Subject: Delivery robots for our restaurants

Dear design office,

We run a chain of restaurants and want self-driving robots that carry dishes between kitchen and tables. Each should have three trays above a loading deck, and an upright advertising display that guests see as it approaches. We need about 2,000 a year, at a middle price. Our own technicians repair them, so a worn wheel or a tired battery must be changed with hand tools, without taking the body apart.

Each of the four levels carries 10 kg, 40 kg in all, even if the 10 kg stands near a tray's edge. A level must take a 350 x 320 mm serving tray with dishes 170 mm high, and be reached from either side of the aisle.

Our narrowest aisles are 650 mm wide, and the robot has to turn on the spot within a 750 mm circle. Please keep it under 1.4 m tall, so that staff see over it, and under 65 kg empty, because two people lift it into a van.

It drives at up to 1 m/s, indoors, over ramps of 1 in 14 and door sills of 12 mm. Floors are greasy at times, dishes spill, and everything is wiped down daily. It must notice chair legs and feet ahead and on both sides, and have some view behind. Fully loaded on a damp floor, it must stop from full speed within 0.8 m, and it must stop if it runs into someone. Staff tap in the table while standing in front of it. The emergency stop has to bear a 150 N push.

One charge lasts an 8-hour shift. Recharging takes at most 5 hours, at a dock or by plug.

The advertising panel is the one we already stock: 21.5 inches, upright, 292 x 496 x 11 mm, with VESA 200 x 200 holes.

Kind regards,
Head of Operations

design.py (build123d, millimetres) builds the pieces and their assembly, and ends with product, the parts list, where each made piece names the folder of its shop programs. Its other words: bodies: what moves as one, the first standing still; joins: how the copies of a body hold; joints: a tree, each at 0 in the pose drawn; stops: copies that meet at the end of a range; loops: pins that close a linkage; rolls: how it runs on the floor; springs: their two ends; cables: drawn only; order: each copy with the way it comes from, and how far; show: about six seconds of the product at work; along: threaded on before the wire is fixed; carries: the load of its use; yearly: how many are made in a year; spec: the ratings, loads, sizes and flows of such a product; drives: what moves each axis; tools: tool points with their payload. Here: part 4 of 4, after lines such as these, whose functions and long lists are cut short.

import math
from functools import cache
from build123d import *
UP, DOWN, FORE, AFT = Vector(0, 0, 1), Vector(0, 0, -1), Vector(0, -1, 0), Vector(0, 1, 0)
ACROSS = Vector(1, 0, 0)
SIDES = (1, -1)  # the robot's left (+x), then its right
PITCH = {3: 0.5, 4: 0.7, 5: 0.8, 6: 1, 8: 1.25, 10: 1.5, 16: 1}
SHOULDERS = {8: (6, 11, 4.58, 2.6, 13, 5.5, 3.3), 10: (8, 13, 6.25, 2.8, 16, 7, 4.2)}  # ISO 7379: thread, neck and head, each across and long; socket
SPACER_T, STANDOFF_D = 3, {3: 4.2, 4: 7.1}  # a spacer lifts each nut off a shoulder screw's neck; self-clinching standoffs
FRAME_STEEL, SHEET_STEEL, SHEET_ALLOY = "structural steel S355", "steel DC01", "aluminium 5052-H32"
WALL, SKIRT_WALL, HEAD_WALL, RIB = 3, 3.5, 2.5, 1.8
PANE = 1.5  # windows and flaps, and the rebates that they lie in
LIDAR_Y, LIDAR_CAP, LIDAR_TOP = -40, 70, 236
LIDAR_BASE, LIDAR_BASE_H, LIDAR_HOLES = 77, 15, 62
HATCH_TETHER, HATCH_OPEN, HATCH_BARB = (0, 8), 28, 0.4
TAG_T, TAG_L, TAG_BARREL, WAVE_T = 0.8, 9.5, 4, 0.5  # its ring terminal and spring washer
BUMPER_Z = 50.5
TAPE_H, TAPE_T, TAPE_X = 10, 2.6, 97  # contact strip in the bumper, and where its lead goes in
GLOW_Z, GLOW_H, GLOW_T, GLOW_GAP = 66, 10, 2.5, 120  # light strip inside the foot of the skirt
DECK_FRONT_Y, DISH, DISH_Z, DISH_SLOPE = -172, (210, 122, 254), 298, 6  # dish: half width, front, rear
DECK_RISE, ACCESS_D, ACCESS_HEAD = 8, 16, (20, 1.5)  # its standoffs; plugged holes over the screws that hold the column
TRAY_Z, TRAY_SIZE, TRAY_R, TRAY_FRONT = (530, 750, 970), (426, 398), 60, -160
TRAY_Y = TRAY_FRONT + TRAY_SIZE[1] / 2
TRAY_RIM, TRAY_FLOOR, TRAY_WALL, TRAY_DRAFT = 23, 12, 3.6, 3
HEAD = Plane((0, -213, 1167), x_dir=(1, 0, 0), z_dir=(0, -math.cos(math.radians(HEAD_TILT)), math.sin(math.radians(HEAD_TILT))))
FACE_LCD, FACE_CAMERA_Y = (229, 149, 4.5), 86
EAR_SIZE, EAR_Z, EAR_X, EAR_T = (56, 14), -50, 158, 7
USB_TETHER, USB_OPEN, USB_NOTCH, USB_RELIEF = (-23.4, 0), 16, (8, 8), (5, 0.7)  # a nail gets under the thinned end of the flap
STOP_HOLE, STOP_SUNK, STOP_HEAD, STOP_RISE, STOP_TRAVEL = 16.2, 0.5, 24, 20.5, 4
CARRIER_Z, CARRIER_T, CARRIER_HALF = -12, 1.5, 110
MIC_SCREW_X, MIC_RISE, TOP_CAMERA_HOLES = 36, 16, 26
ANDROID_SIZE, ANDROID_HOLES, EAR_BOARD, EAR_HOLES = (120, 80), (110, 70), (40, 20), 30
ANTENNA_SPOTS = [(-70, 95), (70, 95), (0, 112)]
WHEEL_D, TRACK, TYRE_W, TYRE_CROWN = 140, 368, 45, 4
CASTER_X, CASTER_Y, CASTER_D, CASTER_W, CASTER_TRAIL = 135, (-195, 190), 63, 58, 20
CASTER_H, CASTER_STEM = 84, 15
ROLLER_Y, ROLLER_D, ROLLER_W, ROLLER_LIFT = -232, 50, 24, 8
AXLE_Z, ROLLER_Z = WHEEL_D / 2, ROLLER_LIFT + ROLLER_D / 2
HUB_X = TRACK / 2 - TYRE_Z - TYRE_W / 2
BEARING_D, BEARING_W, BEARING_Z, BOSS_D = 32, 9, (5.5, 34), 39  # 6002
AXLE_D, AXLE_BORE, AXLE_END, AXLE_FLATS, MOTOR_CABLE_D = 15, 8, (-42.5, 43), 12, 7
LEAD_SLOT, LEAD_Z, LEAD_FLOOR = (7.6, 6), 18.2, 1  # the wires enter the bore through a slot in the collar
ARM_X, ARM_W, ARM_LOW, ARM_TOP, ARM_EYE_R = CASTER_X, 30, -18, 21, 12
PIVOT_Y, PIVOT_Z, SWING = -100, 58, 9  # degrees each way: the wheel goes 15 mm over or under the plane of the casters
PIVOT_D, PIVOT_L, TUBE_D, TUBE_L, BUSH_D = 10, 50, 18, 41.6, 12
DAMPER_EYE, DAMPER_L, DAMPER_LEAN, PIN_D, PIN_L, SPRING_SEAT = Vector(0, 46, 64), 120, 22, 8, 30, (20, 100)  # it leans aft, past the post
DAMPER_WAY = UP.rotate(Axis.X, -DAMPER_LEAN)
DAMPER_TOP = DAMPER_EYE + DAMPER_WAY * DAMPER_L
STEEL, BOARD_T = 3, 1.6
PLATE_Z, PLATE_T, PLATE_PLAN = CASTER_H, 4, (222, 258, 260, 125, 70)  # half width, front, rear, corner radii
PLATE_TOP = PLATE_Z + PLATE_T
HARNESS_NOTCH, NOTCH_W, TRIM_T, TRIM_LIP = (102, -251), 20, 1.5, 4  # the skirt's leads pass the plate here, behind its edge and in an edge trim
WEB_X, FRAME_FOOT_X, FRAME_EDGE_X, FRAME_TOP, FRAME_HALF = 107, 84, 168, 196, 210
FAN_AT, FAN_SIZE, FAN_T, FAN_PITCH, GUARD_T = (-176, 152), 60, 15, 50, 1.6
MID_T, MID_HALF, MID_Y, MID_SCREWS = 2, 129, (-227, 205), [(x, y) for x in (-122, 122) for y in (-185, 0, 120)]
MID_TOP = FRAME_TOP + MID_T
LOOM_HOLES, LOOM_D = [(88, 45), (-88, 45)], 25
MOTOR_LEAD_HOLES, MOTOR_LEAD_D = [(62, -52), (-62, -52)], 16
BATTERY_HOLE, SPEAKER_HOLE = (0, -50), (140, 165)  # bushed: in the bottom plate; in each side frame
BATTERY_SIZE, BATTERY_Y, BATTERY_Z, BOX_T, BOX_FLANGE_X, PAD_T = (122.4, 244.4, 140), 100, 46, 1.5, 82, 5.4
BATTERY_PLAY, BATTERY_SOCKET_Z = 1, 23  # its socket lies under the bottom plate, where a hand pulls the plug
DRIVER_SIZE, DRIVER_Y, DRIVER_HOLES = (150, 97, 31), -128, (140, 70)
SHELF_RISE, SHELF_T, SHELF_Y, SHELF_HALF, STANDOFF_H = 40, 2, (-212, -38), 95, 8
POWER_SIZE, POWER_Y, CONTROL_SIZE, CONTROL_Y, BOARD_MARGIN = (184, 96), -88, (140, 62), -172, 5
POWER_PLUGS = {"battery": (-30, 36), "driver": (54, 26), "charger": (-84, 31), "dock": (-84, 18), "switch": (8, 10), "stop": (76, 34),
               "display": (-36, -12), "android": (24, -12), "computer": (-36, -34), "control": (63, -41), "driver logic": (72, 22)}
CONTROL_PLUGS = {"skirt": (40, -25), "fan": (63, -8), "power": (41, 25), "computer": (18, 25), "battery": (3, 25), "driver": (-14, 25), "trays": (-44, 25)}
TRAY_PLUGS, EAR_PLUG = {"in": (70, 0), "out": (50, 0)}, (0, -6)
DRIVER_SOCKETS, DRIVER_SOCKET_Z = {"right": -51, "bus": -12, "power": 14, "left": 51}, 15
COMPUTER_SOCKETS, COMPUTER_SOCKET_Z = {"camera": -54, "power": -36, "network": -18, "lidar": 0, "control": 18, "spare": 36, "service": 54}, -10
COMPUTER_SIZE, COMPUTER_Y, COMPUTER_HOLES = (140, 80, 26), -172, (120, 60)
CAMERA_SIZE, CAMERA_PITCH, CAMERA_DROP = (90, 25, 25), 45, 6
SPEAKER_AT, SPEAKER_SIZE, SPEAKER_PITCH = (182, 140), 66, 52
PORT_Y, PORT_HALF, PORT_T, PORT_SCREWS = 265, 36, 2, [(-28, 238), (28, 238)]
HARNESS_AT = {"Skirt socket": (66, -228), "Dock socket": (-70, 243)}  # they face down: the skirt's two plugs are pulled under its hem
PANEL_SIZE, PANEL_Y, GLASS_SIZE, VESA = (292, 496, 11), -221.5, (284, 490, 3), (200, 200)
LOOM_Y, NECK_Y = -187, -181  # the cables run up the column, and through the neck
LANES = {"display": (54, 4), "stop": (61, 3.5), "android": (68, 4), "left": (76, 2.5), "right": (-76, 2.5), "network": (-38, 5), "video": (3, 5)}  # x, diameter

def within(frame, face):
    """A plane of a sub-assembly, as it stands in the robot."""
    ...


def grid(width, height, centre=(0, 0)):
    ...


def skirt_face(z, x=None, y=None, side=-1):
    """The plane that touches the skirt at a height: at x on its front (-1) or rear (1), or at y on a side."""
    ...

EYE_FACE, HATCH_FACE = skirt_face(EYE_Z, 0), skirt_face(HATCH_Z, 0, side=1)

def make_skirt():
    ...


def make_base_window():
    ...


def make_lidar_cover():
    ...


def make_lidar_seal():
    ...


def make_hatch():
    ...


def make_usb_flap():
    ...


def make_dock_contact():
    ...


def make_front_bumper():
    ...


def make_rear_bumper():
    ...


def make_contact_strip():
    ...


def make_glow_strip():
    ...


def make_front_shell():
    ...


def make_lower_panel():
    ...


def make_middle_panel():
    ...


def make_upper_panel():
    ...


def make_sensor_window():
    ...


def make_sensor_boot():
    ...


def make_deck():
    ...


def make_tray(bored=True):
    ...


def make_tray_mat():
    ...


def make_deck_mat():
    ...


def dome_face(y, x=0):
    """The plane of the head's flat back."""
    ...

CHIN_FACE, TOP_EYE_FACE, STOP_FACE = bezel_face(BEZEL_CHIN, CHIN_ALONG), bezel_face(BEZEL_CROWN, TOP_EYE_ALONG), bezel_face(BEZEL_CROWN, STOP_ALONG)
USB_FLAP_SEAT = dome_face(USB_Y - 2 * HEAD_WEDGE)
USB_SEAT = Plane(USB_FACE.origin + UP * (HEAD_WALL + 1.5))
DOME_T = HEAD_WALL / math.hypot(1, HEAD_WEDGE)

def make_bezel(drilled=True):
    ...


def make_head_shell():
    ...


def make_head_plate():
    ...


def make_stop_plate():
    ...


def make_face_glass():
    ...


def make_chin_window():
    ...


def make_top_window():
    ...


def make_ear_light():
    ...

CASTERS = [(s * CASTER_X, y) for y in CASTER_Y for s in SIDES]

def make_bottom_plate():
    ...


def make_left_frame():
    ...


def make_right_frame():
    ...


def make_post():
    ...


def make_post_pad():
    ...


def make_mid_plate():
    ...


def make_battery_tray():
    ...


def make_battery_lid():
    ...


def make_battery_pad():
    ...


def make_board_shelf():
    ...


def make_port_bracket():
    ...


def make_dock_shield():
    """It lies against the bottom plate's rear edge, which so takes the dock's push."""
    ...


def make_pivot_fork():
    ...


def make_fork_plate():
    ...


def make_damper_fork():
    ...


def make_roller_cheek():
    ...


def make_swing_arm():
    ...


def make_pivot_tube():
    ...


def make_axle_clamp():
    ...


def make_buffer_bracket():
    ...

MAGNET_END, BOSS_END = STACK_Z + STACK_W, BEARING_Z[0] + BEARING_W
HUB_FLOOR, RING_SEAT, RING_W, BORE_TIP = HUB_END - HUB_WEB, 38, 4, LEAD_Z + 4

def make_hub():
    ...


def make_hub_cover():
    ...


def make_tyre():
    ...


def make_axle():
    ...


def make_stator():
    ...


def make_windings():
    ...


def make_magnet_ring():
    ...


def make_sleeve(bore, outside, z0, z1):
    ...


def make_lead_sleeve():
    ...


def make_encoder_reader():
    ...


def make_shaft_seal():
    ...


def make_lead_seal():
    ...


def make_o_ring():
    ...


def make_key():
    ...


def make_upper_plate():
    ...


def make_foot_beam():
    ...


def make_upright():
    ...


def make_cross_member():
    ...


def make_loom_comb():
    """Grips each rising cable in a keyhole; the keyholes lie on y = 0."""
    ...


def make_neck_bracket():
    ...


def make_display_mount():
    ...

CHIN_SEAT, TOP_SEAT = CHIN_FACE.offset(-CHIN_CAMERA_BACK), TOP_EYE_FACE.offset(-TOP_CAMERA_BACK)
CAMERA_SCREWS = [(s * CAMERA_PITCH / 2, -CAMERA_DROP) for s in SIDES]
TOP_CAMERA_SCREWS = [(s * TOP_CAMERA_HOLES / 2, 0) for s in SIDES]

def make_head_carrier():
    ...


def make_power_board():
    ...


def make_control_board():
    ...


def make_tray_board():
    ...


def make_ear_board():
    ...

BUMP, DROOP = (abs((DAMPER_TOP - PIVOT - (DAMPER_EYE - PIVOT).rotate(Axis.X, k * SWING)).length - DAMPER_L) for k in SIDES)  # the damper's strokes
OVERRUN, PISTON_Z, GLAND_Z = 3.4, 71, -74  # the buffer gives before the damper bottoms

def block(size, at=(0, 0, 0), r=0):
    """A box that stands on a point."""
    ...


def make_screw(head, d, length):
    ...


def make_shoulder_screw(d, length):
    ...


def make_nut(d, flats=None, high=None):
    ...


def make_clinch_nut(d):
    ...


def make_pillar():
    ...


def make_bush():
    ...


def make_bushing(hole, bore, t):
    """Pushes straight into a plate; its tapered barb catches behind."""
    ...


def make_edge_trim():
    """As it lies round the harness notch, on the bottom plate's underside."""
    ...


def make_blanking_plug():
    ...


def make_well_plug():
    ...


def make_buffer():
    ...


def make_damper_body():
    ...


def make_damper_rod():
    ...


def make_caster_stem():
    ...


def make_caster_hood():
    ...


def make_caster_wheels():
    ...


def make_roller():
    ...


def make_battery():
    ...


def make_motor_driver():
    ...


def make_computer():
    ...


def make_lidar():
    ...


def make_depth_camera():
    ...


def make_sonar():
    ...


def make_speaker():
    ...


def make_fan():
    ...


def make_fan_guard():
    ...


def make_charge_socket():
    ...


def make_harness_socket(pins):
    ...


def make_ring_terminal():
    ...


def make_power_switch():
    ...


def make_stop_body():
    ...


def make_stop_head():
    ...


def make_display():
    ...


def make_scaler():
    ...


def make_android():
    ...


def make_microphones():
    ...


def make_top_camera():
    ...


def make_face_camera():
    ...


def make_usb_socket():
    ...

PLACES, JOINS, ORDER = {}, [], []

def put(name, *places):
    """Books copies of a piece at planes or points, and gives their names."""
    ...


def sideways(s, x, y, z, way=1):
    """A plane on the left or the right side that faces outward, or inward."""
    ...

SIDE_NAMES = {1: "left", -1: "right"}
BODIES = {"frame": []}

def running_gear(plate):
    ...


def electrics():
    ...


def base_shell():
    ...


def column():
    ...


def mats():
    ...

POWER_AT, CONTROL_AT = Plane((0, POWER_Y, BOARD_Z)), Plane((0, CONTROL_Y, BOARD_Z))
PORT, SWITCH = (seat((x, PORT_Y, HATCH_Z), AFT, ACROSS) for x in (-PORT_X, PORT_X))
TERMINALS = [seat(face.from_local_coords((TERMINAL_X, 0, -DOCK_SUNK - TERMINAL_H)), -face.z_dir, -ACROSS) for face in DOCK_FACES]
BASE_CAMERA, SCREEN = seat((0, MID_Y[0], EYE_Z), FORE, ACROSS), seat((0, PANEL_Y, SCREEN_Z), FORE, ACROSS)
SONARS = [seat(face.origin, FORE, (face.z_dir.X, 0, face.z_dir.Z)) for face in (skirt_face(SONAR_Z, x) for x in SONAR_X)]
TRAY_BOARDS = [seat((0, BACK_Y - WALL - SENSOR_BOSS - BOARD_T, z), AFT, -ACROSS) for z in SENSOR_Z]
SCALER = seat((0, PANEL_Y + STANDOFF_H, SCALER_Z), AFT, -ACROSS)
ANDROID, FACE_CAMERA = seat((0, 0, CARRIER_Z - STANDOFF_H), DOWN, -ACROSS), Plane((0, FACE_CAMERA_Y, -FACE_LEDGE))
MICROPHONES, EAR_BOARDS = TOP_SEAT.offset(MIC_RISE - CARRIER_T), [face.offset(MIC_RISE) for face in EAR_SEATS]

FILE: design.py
STOP, USB_FLAP_FACE = within(HEAD, STOP_FACE.offset(-STOP_SUNK)), within(HEAD, USB_FLAP_SEAT)

BODIES["frame"] = put("Bottom plate", (0, 0, PLATE_Z))
STEPS = [{"put": BODIES["frame"]}, *running_gear(BODIES["frame"]), *electrics(), *base_shell(), *column(), *mats()]


# Cables

BEND = 3.3  # radius, in diameters
RED, GREY, BLUE, DARK = "red rubber", "grey rubber", "blue rubber", "black rubber"


def cable(d, finish, *corners, body="frame"):
    """A cable along straight runs with rounded corners."""
    corners = [Vector(corner) for corner in corners]
    ways = [(b - a).normalized() for a, b in zip(corners, corners[1:])]
    points = [(corners[0], ways[0])]
    for at, into, out in zip(corners[1:], ways, ways[1:]):
        half = math.radians(into.get_angle(out)) / 2
        reach, rise = BEND * d * math.tan(half), BEND * d * (1 / math.cos(half) - 1)
        points += [(at - into * reach, into), (at + (out - into).normalized() * rise, (into + out).normalized()), (at + out * reach, out)]
    points.append((corners[-1], ways[-1]))
    return {"d": d, "finish": finish, "through": [[body, [round(v, 2) for v in at], [round(v, 4) for v in way]] for at, way in points]}


def plug(board, spot, z, pin=0):
    """From a plug on a level board, straight up to a height."""
    at = board.from_local_coords((spot[0] + pin, spot[1], BOARD_T))
    return [at, Vector(at.X, at.Y, z)]


def power(name, z, pin=0):
    return plug(POWER_AT, POWER_PLUGS[name], z, pin)


def control(name, z):
    return plug(CONTROL_AT, CONTROL_PLUGS[name], z)


def socket(x, floor_y, z, out_y):
    return [(x, floor_y, z), (x, out_y, z)]


def computer(name, out_y):
    return socket(COMPUTER_SOCKETS[name], COMPUTER_Y + COMPUTER_SIZE[1] / 2 - 6, FRAME_TOP + COMPUTER_SOCKET_Z, out_y)


def driver(name, out_y):
    return socket(DRIVER_SOCKETS[name], DRIVER_Y + DRIVER_SIZE[1] / 2 - 6, PLATE_TOP + DRIVER_SOCKET_Z, out_y)


def loom(s, u, v, low, high, lane):
    """Up through a pier at (u, v) from the middle of its grommets, and forward under the deck to a lane of the column."""
    x, y = s * (LOOM_HOLES[0][0] + u), LOOM_HOLES[0][1] + v
    return [(x, y, low), (x, y, high), (LANES[lane][0], LOOM_Y, high)]


def neck(lane, x):
    return [(LANES[lane][0], LOOM_Y, 1018), (x, NECK_Y, 1058), (x, NECK_Y, 1088)]


def local(frame, *points):
    return [frame.from_local_coords(point) for point in points]


def android(x, y, z=-50):
    """Forward into a socket of the head's computer."""
    return local(HEAD, (x, y, z), (x, y, CARRIER_Z - STANDOFF_H - BOARD_T - (10 if abs(y) > 30 else 6)))


def motor_leads(s):
    side, wheel, (x, y) = SIDE_NAMES[s], sideways(s, HUB_X, 0, AXLE_Z), MOTOR_LEAD_HOLES[s < 0]
    arm, splice = f"{side} arm", -5
    high, low = LEAD_Z + 0.9, LEAD_Z - 1
    phases = [cable(2, colour, *local(wheel, (u, 28, high), (u, -1.9, high), (u, -1.9, splice)), body=arm) for u, colour in ((-2.05, RED), (0, BLUE), (2.05, DARK))]  # 1.5 mm2 in PTFE
    halls = cable(2.1, GREY, *local(wheel, (-1.1, 28, low), (-1.1, 0.1, low), (-1.1, 0.1, splice)), body=arm)  # with the thermistor's pair
    encoder = cable(2.1, GREY, *local(wheel, (6, -19, low), (16, -19, low), (16, 18, low), (1.1, 18, low), (1.1, 0.1, low), (1.1, 0.1, splice)), body=arm)
    fixed = cable(MOTOR_CABLE_D, DARK, *local(wheel, (0, 0, splice), (0, 0, AXLE_END[0] - 2)), body=arm)
    into = driver(side, y)[0]
    rising = cable(MOTOR_CABLE_D, DARK, (x, y, PLATE_Z - 6), (x, y, into[2]), (into[0], into[1] + 0.5, into[2]))
    return [*phases, halls, encoder, {**fixed, "through": fixed["through"] + rising["through"]}]  # it hangs in a free loop between arm and plate


def skirt_cables():
    """The harness that stays in the skirt. Its two elbow plugs hang below the bottom plate, and go into their sockets once the skirt is on."""
    (x, y), (dock_x, dock_y), wall_y, elbow_z, pins_z = *HARNESS_AT.values(), -252, 54, PLATE_Z - 10
    notch_x, notch_y = HARNESS_NOTCH
    splice, glow_x, glow_z = (notch_x, notch_y + 2, 125), 2 * notch_x - TAPE_X, GLOW_Z + GLOW_H / 2
    tape, glow = skirt_face(BUMPER_Z, TAPE_X).origin, skirt_face(glow_z, glow_x).offset(-SKIRT_WALL - GLOW_T).origin
    leads = [cable(4.5, DARK, splice, (*splice[:2], elbow_z), (x, y, elbow_z), (x, y, pins_z)),
             cable(2, DARK, tape, (TAPE_X, notch_y, BUMPER_Z), (TAPE_X, notch_y, 105), splice),
             cable(2, BLUE, glow, (glow_x, notch_y, glow_z), (glow_x, notch_y, 105), splice)]
    for face, z in zip(SONARS, (148, 152, 152, 148)):
        tail, behind = local(face, (0, 0, -19), (0, 0, -29))
        leads.append(cable(2.5, GREY, tail, behind, (tail.X, behind.Y, z + 8), *[(-x, wall_y, z), (x, wall_y, z)] * (tail.X < 0), splice))
    for tag, colour, u in zip(TERMINALS, (DARK, RED), (dock_x + 1.4, dock_x - 1.4)):
        barrel = tag.from_local_coords((TAG_L, 0, TAG_BARREL / 2))
        leads.append(cable(2.5, colour, barrel, (u, 266, barrel.Z), (u, 266, elbow_z), (u, dock_y, elbow_z), (u, dock_y, pins_z)))
    return leads


def base_cables():
    front, back = BATTERY_Y - BATTERY_SIZE[1] / 2, BATTERY_Y + BATTERY_SIZE[1] / 2 + 8
    battery_z, gap_y, tail_z = BATTERY_Z + BATTERY_SOCKET_Z, front - 8, PLATE_Z + 14

    def battery(x, y, z):
        """From the battery's plug up through the bottom plate, and on between the battery and the shelf."""
        return [(x, front + 8, battery_z), (x, y, battery_z), (x, y, 100), (x, gap_y, 122), (x, gap_y, z)]

    leads = motor_leads(1) + motor_leads(-1) + skirt_cables()
    for pin, colour in ((3.6, RED), (-3.6, DARK)):
        top, into = power("driver", 168, pin), [Vector(at) - UP * 0.7 * pin for at in driver("power", gap_y)[::-1]]
        leads.append(cable(3.6, colour, *battery(pin, BATTERY_HOLE[1], 173), *power("battery", 173, pin)[::-1]))
        leads.append(cable(3.6, colour, *top, (top[1].X, gap_y, 168), (top[1].X, gap_y, into[0].Z), *into))
    logic = [Vector(at) + ACROSS * 6 for at in driver("power", gap_y + 4)[::-1]]
    lidar_z, under = MID_TOP + 7, FRAME_TOP + COMPUTER_SOCKET_Z
    return leads + [
        cable(2.5, GREY, *battery(0, BATTERY_HOLE[1] - 3, 165), *control("battery", 165)[::-1]),
        cable(2.5, RED, *power("driver logic", 170), *((POWER_PLUGS["driver logic"][0], logic[0].Y, z) for z in (170, logic[0].Z)), *logic),
        cable(5, DARK, *local(PORT, (0, 0, -14), (0, 0, back - PORT_Y)), (-69, back, 168), (-69, -20, 168), *power("charger", 168)[::-1]),
        cable(5, DARK, *((*HARNESS_AT["Dock socket"], z) for z in (tail_z, 158)), (-74, -56, 158), *power("dock", 158)[::-1]),
        cable(4.5, DARK, *((*HARNESS_AT["Skirt socket"], z) for z in (tail_z, 158)), *control("skirt", 158)[::-1]),
        cable(3, DARK, *local(SWITCH, (0, 0, -24), (0, 0, back - PORT_Y)), (84, back, 160), (84, POWER_Y + POWER_PLUGS["switch"][1], 160), *power("switch", 160)[::-1]),
        cable(4, RED, *power("control", 164), *control("power", 164)[::-1]),
        cable(4, RED, *power("computer", under), computer("power", 0)[0]),
        cable(3, GREY, *control("computer", 158), (COMPUTER_SOCKETS["control"], -116, 158), *computer("control", -116)[::-1]),
        cable(3, GREY, *control("driver", 164), (DRIVER_SOCKETS["bus"], gap_y, 164), *driver("bus", gap_y)[::-1]),
        cable(2.5, DARK, (-LIDAR_BASE / 2, LIDAR_Y, lidar_z), (-70, LIDAR_Y, lidar_z), *((5 - LOOM_HOLES[0][0], LOOM_HOLES[0][1], z) for z in (lidar_z, under)),
              (-74, gap_y, under), *computer("lidar", -100)[::-1]),
        cable(4, BLUE, *local(BASE_CAMERA, (-CAMERA_SIZE[0] / 2, 0, 12), (-84, -4, 12)), (-84, -112, under), *computer("camera", -112)[::-1]),
        cable(2, RED, (WEB_X + STEEL, *FAN_AT), (80, *FAN_AT), *control("fan", 156)[::-1])]


def column_cables():
    def tray_plug(board, name):
        return local(board, (*TRAY_PLUGS[name], 0), (*TRAY_PLUGS[name], -12))

    def rising(lane, finish, *corners):
        return cable(LANES[lane][1], finish, *corners)

    def speaker(s, lane):
        x, y = SPEAKER_AT
        return rising(lane, DARK, (s * (x - 12), y, PLATE_TOP + 33), (s * (x - 12), y, SPEAKER_HOLE[1]), (s * 94, *SPEAKER_HOLE),
                      *loom(s, 5.8, 0, 172, 270, lane), *neck(lane, s * 27), *android(s * 36, -34))

    stop_tail, first = local(STOP, (0, 0, -30), (0, 0, -44)), tray_plug(TRAY_BOARDS[0], "in")
    bus = loom(-1, 0, 6, 166, 278, "right")[:2]
    return [
        rising("display", RED, *power("display", 178), (76, -40, 178), *loom(1, -5.3, 0, 174, 272, "display"),
               (LANES["display"][0], LOOM_Y, 700), *local(SCALER, (-25, -46, 6), (-25, -28, 6))),
        rising("android", RED, *power("android", 180), (88, -45, 180), *loom(1, 0, -5.3, 180, 272, "android"), *neck("android", 20), *android(18, -34)),
        rising("stop", "yellow rubber", *power("stop", 166), *loom(1, 0, 6, 166, 279, "stop"), *neck("stop", 12),
               *local(HEAD, (10, -26, -58), (30, 60, -80), (30, 100, -88)), *stop_tail[::-1]),
        rising("network", BLUE, *computer("network", -90), (-84, -25, 177), *loom(-1, -3, -3.5, 177, 273, "network"), *neck("network", -18), *android(-18, -34)),
        *(speaker(s, side) for s, side in SIDE_NAMES.items()),
        cable(3.5, GREY, *control("trays", 160), (-92, -90, 166), *bus, (first[1].X, first[1].Y, bus[1][2]), *first[::-1]),
        *(cable(3.5, GREY, *tray_plug(low, "out"), *tray_plug(high, "in")[::-1]) for low, high in zip(TRAY_BOARDS, TRAY_BOARDS[1:])),
        rising("video", DARK, *local(SCALER, (-25, 29, 5), (-25, 60, 5)), (LANES["video"][0], LOOM_Y, 900), *neck("video", 3), *android(0, -34)),
        cable(1, GREY, *local(SCALER, (10, 28.5, 5), (10, 70, 5), (10, 70, -STANDOFF_H)))]


def head_cables():
    chin, crown, camera = within(HEAD, CHIN_SEAT), within(HEAD, TOP_SEAT), within(HEAD, FACE_CAMERA)
    ribbon = [(20, -54, -PANE - FACE_LCD[2]), (20, -54, -18), (68, -54, -18), (68, -30, -36)]  # its tail is plugged in before the face is laid on; drawn unbroken
    leads = [cable(3, BLUE, *local(chin, (-CAMERA_SIZE[0] / 2, 0, 12), (-64, 0, 12)), *local(HEAD, (-62, -50, -48)), *android(-55, -18, -48)),
             cable(0.6, "orange plastic", *local(HEAD, *ribbon), *android(55, -18, -36)),
             cable(3, BLUE, *local(crown, (0, 15, 4), (0, 27, 4), (0, 27, -20)), *android(0, 34, -58)),
             cable(2.5, GREY, *local(crown, (-24, 12, MIC_RISE - CARRIER_T), (-24, 28, 6), (-24, 28, -20)), *android(-18, 34, -58)),
             cable(3, DARK, *local(within(HEAD, USB_SEAT), (6, -6, 10), (6, -18, 10)), *android(18, 34, -66)),
             cable(1.5, DARK, *local(camera, (12, 0, -1), (55, 0, -3), (55, -6, -42)), *android(36, 34, -46))]
    for s, board in zip(SIDES, EAR_BOARDS):
        leads.append(cable(2, GREY, *local(within(HEAD, board), (0, -EAR_BOARD[1] / 2 + 1, BOARD_T + 1), (0, -18, BOARD_T + 1)), *android(s * 55, 0, EAR_Z - 18)))
    for (x, y), into in zip(ANTENNA_SPOTS, ((-55, 18), (55, 18), (-36, 34))):
        tag = within(HEAD, dome_face(y, x - 20))
        leads.append(cable(1.1, DARK, *local(tag, (0, 0, -DOME_T - 0.6), (0, 8, -DOME_T - 6)), *android(*into, -72)))
    return leads


CABLES = base_cables() + column_cables() + head_cables()


def copies(name, piece):
    return [at.location * piece for at in PLACES[name]]


if __name__ == "__main__":
    assembly = Compound(children=[
        *copies("Bottom plate", make_bottom_plate()),  # Bottom plate
        *copies("Left frame", make_left_frame()),  # Left frame
        *copies("Right frame", make_right_frame()),  # Right frame
        *copies("Post", make_post()),  # Post
        *copies("Post pad", make_post_pad()),  # Post pad
        *copies("Mid plate", make_mid_plate()),  # Mid plate
        *copies("Battery tray", make_battery_tray()),  # Battery tray
        *copies("Battery lid", make_battery_lid()),  # Battery lid
        *copies("Battery pad", make_battery_pad()),  # Battery pad
        *copies("Board shelf", make_board_shelf()),  # Board shelf
        *copies("Port bracket", make_port_bracket()),  # Port bracket
        *copies("Dock shield", make_dock_shield()),  # Dock shield
        *copies("Pivot fork", make_pivot_fork()),  # Pivot fork
        *copies("Fork plate", make_fork_plate()),  # Fork plate
        *copies("Damper fork", make_damper_fork()),  # Damper fork
        *copies("Roller cheek", make_roller_cheek()),  # Roller cheek
        *copies("Swing arm", make_swing_arm()),  # Swing arm
        *copies("Pivot tube", make_pivot_tube()),  # Pivot tube
        *copies("Axle clamp", make_axle_clamp()),  # Axle clamp
        *copies("Buffer bracket", make_buffer_bracket()),  # Buffer bracket
        *copies("Hub", make_hub()),  # Hub
        *copies("Hub cover", make_hub_cover()),  # Hub cover
        *copies("Tyre", make_tyre()),  # Tyre
        *copies("Axle", make_axle()),  # Axle
        *copies("Skirt", make_skirt()),  # Skirt
        *copies("Lidar cover", make_lidar_cover()),  # Lidar cover
        *copies("Lidar seal", make_lidar_seal()),  # Lidar seal
        *copies("Base window", make_base_window()),  # Base window
        *copies("Hatch", make_hatch()),  # Hatch
        *copies("Dock contact", make_dock_contact()),  # Dock contact
        *copies("Front bumper", make_front_bumper()),  # Front bumper
        *copies("Rear bumper", make_rear_bumper()),  # Rear bumper
        *copies("Upper plate", make_upper_plate()),  # Upper plate
        *copies("Foot beam", make_foot_beam()),  # Foot beam
        *copies("Upright", make_upright()),  # Upright
        *copies("Cross member", make_cross_member()),  # Cross member
        *copies("Loom comb", make_loom_comb()),  # Loom comb
        *copies("Neck bracket", make_neck_bracket()),  # Neck bracket
        *copies("Display mount", make_display_mount()),  # Display mount
        *copies("Deck", make_deck()),  # Deck
        *copies("Front shell", make_front_shell()),  # Front shell
        *copies("Lower panel", make_lower_panel()),  # Lower panel
        *copies("Middle panel", make_middle_panel()),  # Middle panel
        *copies("Upper panel", make_upper_panel()),  # Upper panel
        *copies("Sensor window", make_sensor_window()),  # Sensor window
        *copies("Sensor boot", make_sensor_boot()),  # Sensor boot
        *copies("Tray", make_tray()),  # Tray
        *copies("Tray mat", make_tray_mat()),  # Tray mat
        *copies("Deck mat", make_deck_mat()),  # Deck mat
        *copies("Head shell", make_head_shell()),  # Head shell
        *copies("Bezel", make_bezel()),  # Bezel
        *copies("Head plate", make_head_plate()),  # Head plate
        *copies("Stop plate", make_stop_plate()),  # Stop plate
        *copies("Head carrier", make_head_carrier()),  # Head carrier
        *copies("Chin window", make_chin_window()),  # Chin window
        *copies("Top window", make_top_window()),  # Top window
        *copies("Ear light", make_ear_light()),  # Ear light
        *copies("USB flap", make_usb_flap()),  # USB flap
        *copies("Power board", make_power_board()),  # Power board
        *copies("Control board", make_control_board()),  # Control board
        *copies("Tray board", make_tray_board()),  # Tray board
        *copies("Ear board", make_ear_board()),  # Ear board
        *copies("Stator", make_stator()),  # Stator
        *copies("Windings", make_windings()),  # Windings
        *copies("Magnet ring", make_magnet_ring()),  # Magnet ring
        *copies("Encoder reader", make_encoder_reader()),  # Encoder reader
        *copies("Shaft seal", make_shaft_seal()),  # Shaft seal
        *copies("Lead seal", make_lead_seal()),  # Lead seal
        *copies("Edge trim", make_edge_trim()),  # Edge trim
        *copies("Blanking plug", make_blanking_plug()),  # Blanking plug
        *copies("Well plug", make_well_plug()),  # Well plug
        *copies("Key", make_key()),  # Key
        *copies("Bush", make_bush()),  # Bush
        *copies("Buffer", make_buffer()),  # Buffer
        *copies("Damper body", make_damper_body()),  # Damper body
        *copies("Damper rod", make_damper_rod()),  # Damper rod
        *copies("Caster stem", make_caster_stem()),  # Caster stem
        *copies("Caster hood", make_caster_hood()),  # Caster hood
        *copies("Caster wheels", make_caster_wheels()),  # Caster wheels
        *copies("Roller", make_roller()),  # Roller
        *copies("Battery", make_battery()),  # Battery
        *copies("Motor driver", make_motor_driver()),  # Motor driver
        *copies("Computer", make_computer()),  # Computer
        *copies("Lidar", make_lidar()),  # Lidar
        *copies("Depth camera", make_depth_camera()),  # Depth camera
        *copies("Sonar", make_sonar()),  # Sonar
        *copies("Speaker", make_speaker()),  # Speaker
        *copies("Fan", make_fan()),  # Fan
        *copies("Charge socket", make_charge_socket()),  # Charge socket
        *copies("Skirt socket", make_harness_socket(8)),  # Skirt socket
        *copies("Dock socket", make_harness_socket(2)),  # Dock socket
        *copies("Ring terminal", make_ring_terminal()),  # Ring terminal
        *copies("Power switch", make_power_switch()),  # Power switch
        *copies("Contact strip", make_contact_strip()),  # Contact strip
        *copies("Glow strip", make_glow_strip()),  # Glow strip
        *copies("Display", make_display()),  # Display
        *copies("Scaler", make_scaler()),  # Scaler
        *copies("Face glass", make_face_glass()),  # Face glass
        *copies("Microphones", make_microphones()),  # Microphones
        *copies("Top camera", make_top_camera()),  # Top camera
        *copies("Face camera", make_face_camera()),  # Face camera
        *copies("USB socket", make_usb_socket()),  # USB socket
        *copies("Stop body", make_stop_body()),  # Stop body
        *copies("Stop head", make_stop_head()),  # Stop head
        *copies("Pillar", make_pillar()),  # Pillar
        *copies("Android computer", make_android()),  # Android computer
        *copies("Display glass", block(GLASS_SIZE)),  # Display glass
        *copies("Face display", block(FACE_LCD)),  # Face display
        *copies("Antenna", block((50, 12, 0.6))),  # Antenna
        *copies("O-ring", make_o_ring()),  # O-ring
        *copies("Encoder ring", make_sleeve(RING_SEAT + 0.04, 46, BOSS_END - RING_W, BOSS_END)),  # Encoder ring
        *copies("Bearing inner ring", make_sleeve(AXLE_D, 20.4, 0, BEARING_W)),  # Bearing inner ring
        *copies("Bearing outer ring", make_sleeve(21, BEARING_D, 0, BEARING_W)),  # Bearing outer ring
        *copies("Damper spring", make_sleeve(21, 26, 0, SPRING_SEAT[1] - SPRING_SEAT[0])),  # Damper spring
        *copies("Lead sleeve", make_lead_sleeve()),  # Lead sleeve
        *copies("Fan guard", make_fan_guard()),  # Fan guard
        *copies("Lead bushing", make_bushing(MOTOR_LEAD_D, 12, PLATE_T)),  # Lead bushing
        *copies("Frame bushing", make_bushing(MOTOR_LEAD_D, 12, STEEL)),  # Frame bushing
        *copies("Battery bushing", make_bushing(LOOM_D, 19, PLATE_T)),  # Battery bushing
        *copies("Loom grommet", make_bushing(LOOM_D, 19, MID_T)),  # Loom grommet
        *copies("Panel nut", make_nut(16, 19, 2.5)),  # Panel nut
        *copies("Spacer M6", make_sleeve(6.4, 12, 0, SPACER_T)),  # Spacer M6
        *copies("Spacer M8", make_sleeve(8.4, 16, 0, SPACER_T)),  # Spacer M8
        *copies("Wave washer M3", make_sleeve(3.2, 7, 0, WAVE_T)),  # Wave washer M3
        *copies("Shoulder screw 8x30", make_shoulder_screw(PIN_D, PIN_L)),  # Shoulder screw 8x30
        *copies("Shoulder screw 10x50", make_shoulder_screw(PIVOT_D, PIVOT_L)),  # Shoulder screw 10x50
        *copies("Lock nut M4", make_nut(4)),  # Lock nut M4
        *copies("Lock nut M6", make_nut(6)),  # Lock nut M6
        *copies("Lock nut M8", make_nut(8)),  # Lock nut M8
        *copies("Weld nut M10", make_nut(10, 17, 8)),  # Weld nut M10
        *copies("Clinch nut M4", make_clinch_nut(4)),  # Clinch nut M4
        *copies("Clinch nut M5", make_clinch_nut(5)),  # Clinch nut M5
        *copies("Clinch nut M6", make_clinch_nut(6)),  # Clinch nut M6
        *copies("Standoff M3x8", make_sleeve(3, STANDOFF_D[3], 0, STANDOFF_H)),  # Standoff M3x8
        *copies("Standoff M3x16", make_sleeve(3, STANDOFF_D[3], 0, MIC_RISE)),  # Standoff M3x16
        *copies("Standoff M4x8", make_sleeve(4, STANDOFF_D[4], 0, DECK_RISE)),  # Standoff M4x8
        *copies("Button screw M3x10", make_screw("button", 3, 10)),  # Button screw M3x10
        *copies("Button screw M4x6", make_screw("button", 4, 6)),  # Button screw M4x6
        *copies("Button screw M4x8", make_screw("button", 4, 8)),  # Button screw M4x8
        *copies("Button screw M4x10", make_screw("button", 4, 10)),  # Button screw M4x10
        *copies("Button screw M4x25", make_screw("button", 4, 25)),  # Button screw M4x25
        *copies("Button screw M5x12", make_screw("button", 5, 12)),  # Button screw M5x12
        *copies("Button screw M6x12", make_screw("button", 6, 12)),  # Button screw M6x12
        *copies("Cap screw M6x16", make_screw("cap", 6, 16)),  # Cap screw M6x16
        *copies("Cap screw M6x45", make_screw("cap", 6, 45)),  # Cap screw M6x45
        *copies("Cap screw M8x16", make_screw("cap", 8, 16)),  # Cap screw M8x16
        *copies("Cap screw M8x25", make_screw("cap", 8, 25)),  # Cap screw M8x25
        *copies("Pan screw M3x6", make_screw("pan", 3, 6)),  # Pan screw M3x6
        *copies("Tapping screw 2.9x9.5", make_screw("pan", 2.9, 9.5)),  # Tapping screw 2.9x9.5
        *copies("Tapping screw 3.5x13", make_screw("pan", 3.5, 13)),  # Tapping screw 3.5x13
        *copies("Tapping screw 3.5x25", make_screw("pan", 3.5, 25)),  # Tapping screw 3.5x25
        *copies("Tapping screw 4.2x32", make_screw("pan", 4.2, 32)),  # Tapping screw 4.2x32
    ])

WHITE, BLACK, COATED = "#f4f4f6 plastic", "black plastic", "#33353a paint"
MADE = [  # material, finish, pieces
    (FRAME_STEEL, COATED, "Bottom plate, Left frame, Right frame, Upper plate, Foot beam, Upright, Cross member, Neck bracket"),
    (FRAME_STEEL, COATED, "Swing arm, Pivot tube, Pivot fork, Fork plate"),
    (FRAME_STEEL, "zinc steel", "Damper fork, Roller cheek, Buffer bracket, Axle clamp, Post pad"),
    (SHEET_STEEL, "zinc steel", "Battery tray, Battery lid, Port bracket, Stop plate"),
    (SHEET_ALLOY, "aluminium", "Mid plate, Board shelf, Display mount, Head carrier, Head plate"),
    ("free-cutting steel 11SMnPb30", "zinc steel", "Post"), ("steel C45", "blackened steel", "Axle"), ("brass C360", "nickel", "Dock contact"),
    ("aluminium A380", "black paint", "Hub, Hub cover"), ("aluminium A380", "#5a5866 paint", "Tray"),
    ("ABS", WHITE, "Skirt, Lidar cover, Deck, Front shell, Lower panel, Middle panel, Upper panel, Head shell, Bezel"),
    ("PC V0", BLACK, "Dock shield"),
    ("PC", "#26262c plastic", "Sensor window"), ("PC", "#7fe3e6 plastic", "Ear light"), ("acrylic", "#15151a plastic", "Base window, Chin window, Top window"),
    ("TPU", WHITE, "Hatch, USB flap"), ("rubber NBR", "black rubber", "Tyre, Lidar seal"), ("rubber EPDM", "black rubber", "Front bumper, Rear bumper, Loom comb, Sensor boot"),
    ("silicone", "#46464e rubber", "Tray mat, Deck mat"), ("foam", "black foam", "Battery pad"), ("FR4", "green", "Power board, Control board, Tray board, Ear board")]
# The machine screws come with a thread-locking patch, which their names leave out
STANDARDS = {"Button screw": "ISO7380", "Cap screw": "ISO4762", "Pan screw": "ISO7045", "Tapping screw": "TAPPING", "Lock nut": "ISO10511",
             "Clinch nut": "CLINCH", "Standoff": "STANDOFF", "Wave washer": "DIN137"}


def thread(male, d, z0, z1, points=((0, 0),)):
    return [{"male": male, "d": d, "pitch": PITCH[d], "from": [x, y, z0], "to": [x, y, z1]} for x, y in points]


def unit(name, material, finish, grams, threads=(), **words):
    return {"bought": name, "material": material, "finish": finish, "grams": grams, **({"threads": threads} if threads else {}), **words}


MOTOR = "frameless outer-rotor hub motor kit 104 x 24, 24 V 150 W, 5 N m, 20 poles of N38SH, Hall sensors and thermistor"
DAMPER = "coil-over damper 120 mm between eyes, stroke 45, spring 3 N/mm, free length 110, oil damping 0.3 N s/mm, with rebound cushion"
CASTER, ENCODER = "twin-wheel castor 63, polyurethane, ball-bearing swivel, M10 x 15 with locking patch and 32 mm hexagon, 50 kg", "magnetic ring encoder 38 x 46, 1024 lines, 5 V"
STOP_BUTTON = "emergency stop button 16 mm, 24 mm head, twist release, 2 NC, 30 V 3 A"

BOUGHT = {
    "Stator": unit(MOTOR, "laminated silicon steel", "steel", 635), "Windings": unit(MOTOR, "copper, potted", "copper", 330),
    "Magnet ring": unit(MOTOR, "steel ring with neodymium magnets", "nickel", 305),
    "Encoder ring": unit(ENCODER, "bonded ferrite", BLACK, 8), "Encoder reader": unit(ENCODER, "FR4", "green", 3),
    "Bearing inner ring": {"bought": "BEARING 6002"}, "Bearing outer ring": {"bought": "BEARING 6002"}, "O-ring": {"bought": "ORING 101x1.5"},
    "Shaft seal": unit("rotary shaft seal 15 x 26 x 7, type A, nbr", "rubber", "black rubber", 5.5),
    "Key": unit("parallel key 4 x 4 x 10, DIN 6885 A", "steel C45", "steel", 1.1),
    "Bush": unit("flanged plain bush 10 x 12 x 10, flange 18, plastic", "acetal (POM)", "grey plastic", 0.7),
    "Buffer": unit("rubber buffer 15 x 15, stud M4 x 10", "rubber", "black rubber", 6, thread(True, 4, 0, 10)),
    "Damper body": unit(DAMPER, "aluminium 6061-T6", "black paint", 50), "Damper rod": unit(DAMPER, "hardened shaft steel", "chrome", 64),
    "Damper spring": unit(DAMPER, "spring steel", "red paint", 34),
    "Caster stem": unit(CASTER, "zinc steel", "zinc steel", 60, thread(True, 10, 0, CASTER_STEM)), "Caster hood": unit(CASTER, "PA6-GF30", BLACK, 75),
    "Caster wheels": unit(CASTER, "polyurethane on PA6", BLACK, 160), "Roller": unit("polyurethane roller 50 x 24, bore 8, ball bearings", "polyurethane on PA6", BLACK, 55),
    "Battery": unit("LiFePO4 battery pack 25.6 V 20 Ah, 30 A peak, with protection board (BMS), thermistor and charge gauge on RS485", "ABS case", "blue plastic", 5400),
    "Motor driver": unit("two-channel hub servo driver 24 V, 2 x 15 A (30 A peak), RS485, with quick-stop input, separate logic supply and short-circuit braking", "aluminium", "black paint", 430),
    "Computer": unit("fanless ARM Linux navigation computer 12 V 10 W with inertial sensor", "aluminium", "aluminium", 380, thread(False, 4, 0, -8, grid(*COMPUTER_HOLES))),
    "Lidar": unit("time-of-flight lidar 360 degrees, 30 m, 5 V 2 W", "PC", BLACK, 190, thread(False, 3, 0, 6, grid(LIDAR_HOLES, LIDAR_HOLES))),
    "Depth camera": unit("RGB-D depth camera, USB 5 V 2 W", "aluminium", BLACK, 75, thread(False, 3, 0, 6, CAMERA_SCREWS)),
    "Top camera": unit("ceiling-code camera with infrared light, USB 5 V 1.5 W", "ABS", BLACK, 25, thread(False, 3, 0, 6, TOP_CAMERA_SCREWS)),
    "Face camera": unit("camera module, USB 5 V 0.5 W", "FR4", BLACK, 3), "Sonar": unit("ultrasonic sensor 22 mm, 40 kHz, 5 V 20 mA, with its own driver and receiver, trigger and echo on one wire", "ABS", BLACK, 9),
    "Speaker": unit("speaker 66 mm, 8 ohm 5 W", "steel", "black paint", 170), "Fan": unit("fan 60 x 15, 5 V 1.2 W", "PBT-GF30", BLACK, 35),
    "Fan guard": unit("wire finger guard, 60 mm", "steel wire", "chrome", 11),
    "Charge socket": unit("push-pull charging socket 16 mm, 3 pins (plus, minus, pilot), 30 V 10 A", "zinc", "nickel", 12, thread(True, 16, 0, -10)),
    "Skirt socket": unit("M12 panel socket, A-coded, 8 poles, 30 V 2 A, rear thread 16 x 1", "zinc", "nickel", 14, thread(True, 16, 0, -10)),
    "Dock socket": unit("M12 power panel socket, T-coded, 2 poles, 63 V 12 A, rear thread 16 x 1", "zinc", "nickel", 14, thread(True, 16, 0, -10)),
    "Ring terminal": unit("bare crimp ring terminal M3, 1.5 to 2.5 mm2", "copper, tinned", "tin", 0.6),
    "Power switch": unit("latching push switch 16 mm, 36 V 5 A", "stainless steel 304", "stainless steel", 16, thread(True, 16, 0, -14)),
    "Stop body": unit(STOP_BUTTON, "PA6", BLACK, 10, thread(True, 16, 0, -10)), "Stop head": unit(STOP_BUTTON, "PA6", "#d8281e plastic", 5),
    "Panel nut": unit("thin panel nut M16x1, hexagon 19, 2.5 thick, brass", "brass", "nickel", 2.4, thread(False, 16, 0, 2.5)),
    "Weld nut M10": unit("hexagon weld nut M10, 17 across flats, 8 high", "steel", COATED, 11, thread(False, 10, 0, 8)),
    "Contact strip": unit("ribbon switch 10 x 2.6, normally open, with 8k2 end resistor, 5 V", "PVC", "yellow plastic", 67, flexible=True),
    "Glow strip": unit("self-adhesive LED strip, blue, 5 V 5 W", "polyurethane", "#4a78ff plastic", 50, flexible=True),
    "Display": unit("21.5-inch display panel 1920 x 1080, 12 V 14 W, VESA 200", "steel and glass", "black paint", 1900, thread(False, 4, 0, 6, grid(*VESA))),
    "Display glass": unit("toughened cover glass 284 x 490 x 3", "glass", "#14102c paint", 1040),
    "Scaler": unit("display driver board, HDMI to LVDS, 12 V 2 W", "FR4", "green", 45),
    "Face glass": unit("toughened touch glass 278 x 193 x 2, printed black", "glass", "#0c0c0e paint", 240),
    "Face display": unit("10.1-inch display panel 1920 x 1200, 5 V 3 W", "steel and glass", "black paint", 210),
    "Android computer": unit("Android computer board 12 V 8 W with Wi-Fi, 4G, LoRa and amplifier", "FR4", "green", 140),
    "Microphones": unit("six-microphone array with rubber ducts 9 high, USB 5 V 0.5 W", "FR4", "green", 14), "Antenna": unit("self-adhesive antenna 50 x 12", "FR4", BLACK, 1),
    "USB socket": unit("panel USB-A socket with ears, 5 V", "PVC", BLACK, 10),
    "Pillar": unit("male-female hexagon standoff M4 x 40 + 8, 7 across flats, brass", "brass", "brass", 14.4, thread(True, 4, -1.05, -8) + thread(False, 4, SHELF_RISE, SHELF_RISE - 8)),
    "Lead bushing": unit("push-in rubber cable bushing for a 16 mm hole, bore 12", "rubber", "black rubber", 1.2),
    "Frame bushing": unit("push-in rubber cable bushing for a 16 mm hole in 3 mm sheet, bore 12", "rubber", "black rubber", 1.1),
    "Battery bushing": unit("push-in rubber cable bushing for a 25 mm hole in 4 mm plate, bore 19", "rubber", "black rubber", 2.6),
    "Edge trim": unit("rubber edge trim for 4 mm plate, 7 x 5.5, 43 long", "rubber", "black rubber", 1.3),
    "Well plug": unit("silicone sealing plug for a 12 mm hole, flat head 15", "silicone", "black rubber", 0.7),
    "Lead seal": unit("flanged silicone cable seal for an 8 mm bore and a 7 mm cable", "silicone", "white rubber", 0.2),
    "Blanking plug": unit("rubber blanking plug for a 16 mm hole, head 20, 1.5 mm panel", "rubber", "black rubber", 1),
    **{f"Spacer M{d}": unit(f"steel spacer {d + 0.4} x {2 * d} x {SPACER_T}", "zinc steel", "zinc steel", grams) for d, grams in ((6, 1.9), (8, 3.4))},
    "Lead sleeve": unit("silicone sleeving 6 x 0.4, 10 long", "silicone", "white rubber", 0.1),
    "Loom grommet": unit("push-in rubber cable bushing for a 25 mm hole, bore 19", "rubber", "black rubber", 2),
    **{f"Shoulder screw {d}x{length}": unit(f"shoulder screw {d} x {length}, M{SHOULDERS[d][0]}, ISO 7379, 12.9", "alloy steel 12.9", "blackened steel", grams,
                                            thread(True, SHOULDERS[d][0], -SHOULDERS[d][3], -SHOULDERS[d][1])) for d, length, grams in ((PIN_D, PIN_L, 19), (PIVOT_D, PIVOT_L, 45))},
    **{name: {"bought": name.replace(kind, standard)} for name in PLACES for kind, standard in STANDARDS.items() if name.startswith(kind)}}

X_AXIS, Z_AXIS = list(ACROSS), list(UP)
JOINTS, STOPS, LOOPS, SPRINGS, DRIVES = [], [], [], [], []
for n, (s, side) in enumerate(SIDE_NAMES.items(), 1):
    x = s * ARM_X
    eye, top = DAMPER_EYE + ACROSS * x, DAMPER_TOP + ACROSS * x
    JOINTS += [{"name": f"{side} suspension", "type": "hinge", "on": "frame", "moves": f"{side} arm", "at": [x, PIVOT_Y, PIVOT_Z], "axis": X_AXIS, "range": [-SWING, SWING], "holds_by": "load"},
               {"name": f"{side} wheel", "type": "hinge", "on": f"{side} arm", "moves": f"{side} wheel", "at": [s * TRACK / 2, 0, AXLE_Z], "axis": X_AXIS},
               {"name": f"{side} damper eye", "type": "hinge", "on": "frame", "moves": f"{side} damper", "at": list(top), "axis": X_AXIS},
               {"name": f"{side} damper stroke", "type": "slide", "on": f"{side} damper", "moves": f"{side} damper rod", "at": list(eye), "axis": list(DAMPER_WAY), "range": [-DROOP, BUMP + OVERRUN]}]
    LOOPS.append({"between": [f"{side} damper rod", f"{side} arm"], "at": list(eye), "axis": X_AXIS})
    STOPS += [{"joint": f"{side} suspension", "at": SWING, "between": [f"Swing arm-{n}", f"Buffer-{n}"]},
              {"joint": f"{side} suspension", "at": -SWING, "between": [f"Damper rod-{n}", f"Damper body-{n}"]}]
    SPRINGS.append({"copy": f"Damper spring-{n}", "from": [f"{side} damper rod", list(eye + DAMPER_WAY * SPRING_SEAT[0])], "to": [f"{side} damper", list(eye + DAMPER_WAY * SPRING_SEAT[1])]})
    DRIVES.append({"joint": f"{side} wheel", "by": [f"Stator-{n}", f"Magnet ring-{n}"], "rated": 5, "peak": 10, "speed": 820, "brake": False})  # 1 m/s
for n, (x, y) in enumerate(CASTERS, 1):
    JOINTS += [{"name": f"caster {n} swivel", "type": "hinge", "on": "frame", "moves": f"caster {n}", "at": [x, y, CASTER_H], "axis": Z_AXIS},
               {"name": f"caster {n} wheels", "type": "hinge", "on": f"caster {n}", "moves": f"caster {n} wheels", "at": [x, y + CASTER_TRAIL, CASTER_D / 2], "axis": X_AXIS}]
JOINTS += [{"name": "roller", "type": "hinge", "on": "frame", "moves": "roller", "at": [0, ROLLER_Y, ROLLER_Z], "axis": X_AXIS},
           {"name": "stop", "type": "slide", "on": "frame", "moves": "stop button", "at": list(STOP.origin), "axis": list(-STOP.z_dir), "range": [0, STOP_TRAVEL],
            "holds_by": ["Stop head-1", "Stop body-1"]}]  # it latches when pressed, and a twist lets it go; only the stroke is a joint
for name, flap, face, travel, shell, anchor in (("service hatch", "Hatch-1", HATCH_FACE, HATCH_OPEN, "Skirt-1", "Port bracket-1"),
                                                ("USB flap", "USB flap-1", USB_FLAP_FACE, USB_OPEN, "Head shell-1", "Head shell-1")):
    # Soft plugs, drawn out to the end of their tethers; that they then bend aside is no joint
    JOINTS.append({"name": name, "type": "slide", "on": "frame", "moves": name, "at": list(face.origin), "axis": list(face.z_dir), "range": [0, travel], "holds_by": [flap, shell]})
    STOPS += [{"joint": name, "at": 0, "between": [flap, shell]}, {"joint": name, "at": travel, "between": [flap, anchor]}]
STOPS += [{"joint": "stop", "at": end, "between": ["Stop head-1", "Stop body-1"]} for end in (0, STOP_TRAVEL)]
LOAD_FACES = [*((f"Tray-{n}", [0, TRAY_Y, z - TRAY_FLOOR]) for n, z in enumerate(TRAY_Z, 1)), ("Deck-1", [0, (DISH[2] - DISH[1]) / 2, DISH_Z])]
SWIVELS = [f"caster {n} swivel" for n in range(1, len(CASTERS) + 1)]

product = {
    "name": "Restaurant delivery robot with three trays and an advertising display",
    "yearly": 2000,
    "pieces": {**{name: {"folder": name.lower().replace(" ", "_"), "material": material, "finish": finish} for material, finish, names in MADE for name in names.split(", ")}, **BOUGHT},
    "bodies": BODIES, "joins": JOINS, "joints": JOINTS, "stops": STOPS, "loops": LOOPS, "springs": SPRINGS, "drives": DRIVES,
    "rolls": {"along": list(FORE), "wheels": [[f"{side} wheel", f"Tyre-{n}"] for n, side in enumerate(SIDE_NAMES.values(), 1)]
              + [[f"caster {n} wheels", f"Caster wheels-{n}"] for n in range(1, len(CASTERS) + 1)]},
    "tools": [{"on": copy, "at": at, "payload_kg": 10} for copy, at in LOAD_FACES],
    "carries": [{"on": [copy], "newtons": 100} for copy, _ in LOAD_FACES],
    # Rails. Battery: 25.6 V, 20 A (30 A peak), on 12 AWG and XT60 to the power board's 25 A fuse; it charges at 29.2 V, 5 A from socket or dock,
    # through ideal diodes and a 7.5 A fuse. Its gauge reports charge, current and temperature to the control board, which also reads dock and pilot pin.
    # Drive rail: 25.6 V, 20 A through relay K1 to the two-channel driver; each hub motor's lead carries three phases (10 A, 20 A peak), Hall sensors, thermistor and encoder (5 V).
    # The precharge resistor has a transistor of its own, which the control board can shut for a second at a time; it closes K1 only once the rail has come up.
    # With both open the rail is dead and bleeds down, so that a welded contact shows. The charger's pilot pin keeps both open.
    # The stop button's first contact and the bumper lie in the driver's quick-stop line; the second contact feeds K1's coil, which cuts both drives after 1.8 s.
    # A loaded stop from 1 m/s takes 0.8 s on a dry level floor and 1.2 s on a wet one; down a dry 5 degree slope, where the limits are 0.5 m/s and 0.3 m/s2, it takes 1 s.
    # The wheels have no holding brake, so the robot can be pushed: the driver holds them, and once K1 is open it shorts their phases on its logic supply.
    # Behind the 5 A fuse and the power switch are that supply and four converters of 4 A: 12 V display, 1.3 A (panel and its driver); 12 V head, 2.6 A (Android computer);
    # 12 V base, 1.2 A (computer); 5 V, 2.2 A (control board, which switches fan and glow strip and reads four sonars, the bumper, and four tray boards in a chain).
    # The control board runs the driver over RS485. Lidar and base camera hang on the computer's USB, and Ethernet links it to the Android computer,
    # which feeds the chin, top and face cameras, microphones, USB socket, face display, ear boards, antennas, both speakers and, by HDMI, the display.
    # Leads meet the boards in keyed plugs. The motor leads have in-line plugs under the bottom plate; the loom has them under the upper plate,
    # with slack enough to set the column down beside the base. They are drawn unbroken
    "cables": CABLES,
    "order": ORDER + STEPS,
    "show": [{"light": True, "move": {"roll": 900, "roller": 340}, "seconds": 2.6},
             {"move": {"roll": 820, **{name: 180 for name in SWIVELS}}, "seconds": 0.8},
             {"move": {"roll": 0}, "seconds": 1.8}, {"move": {"stop": STOP_TRAVEL}, "seconds": 0.5}],
    # Watts in a shift, of 460 usable Wh: screens 14 (dimmed to 70 %), computers 13, cameras, lidar and sonars 7, lights, fan, sound and boards 4,
    # converters' loss 3, driver and relay 4, wheels 9 (driving half the time): 54, for 8.5 hours
    "spec": {"size": [484, 563, 1265], "grams": 55000, "volts": 25.6, "watts": 375, "run_hours": 8,  # the watts are the peak
             "loads": [{"on": "Tray-3", "newtons": 100, "at": [0, TRAY_FRONT + TRAY_SIZE[1] - 20, TRAY_Z[2] - TRAY_FLOOR], "way": list(DOWN)},
                       {"on": "Stop head-1", "newtons": 150, "way": list(-STOP.z_dir)}, *({"joint": drive["joint"], "newton_metres": drive["peak"]} for drive in DRIVES)]},
}
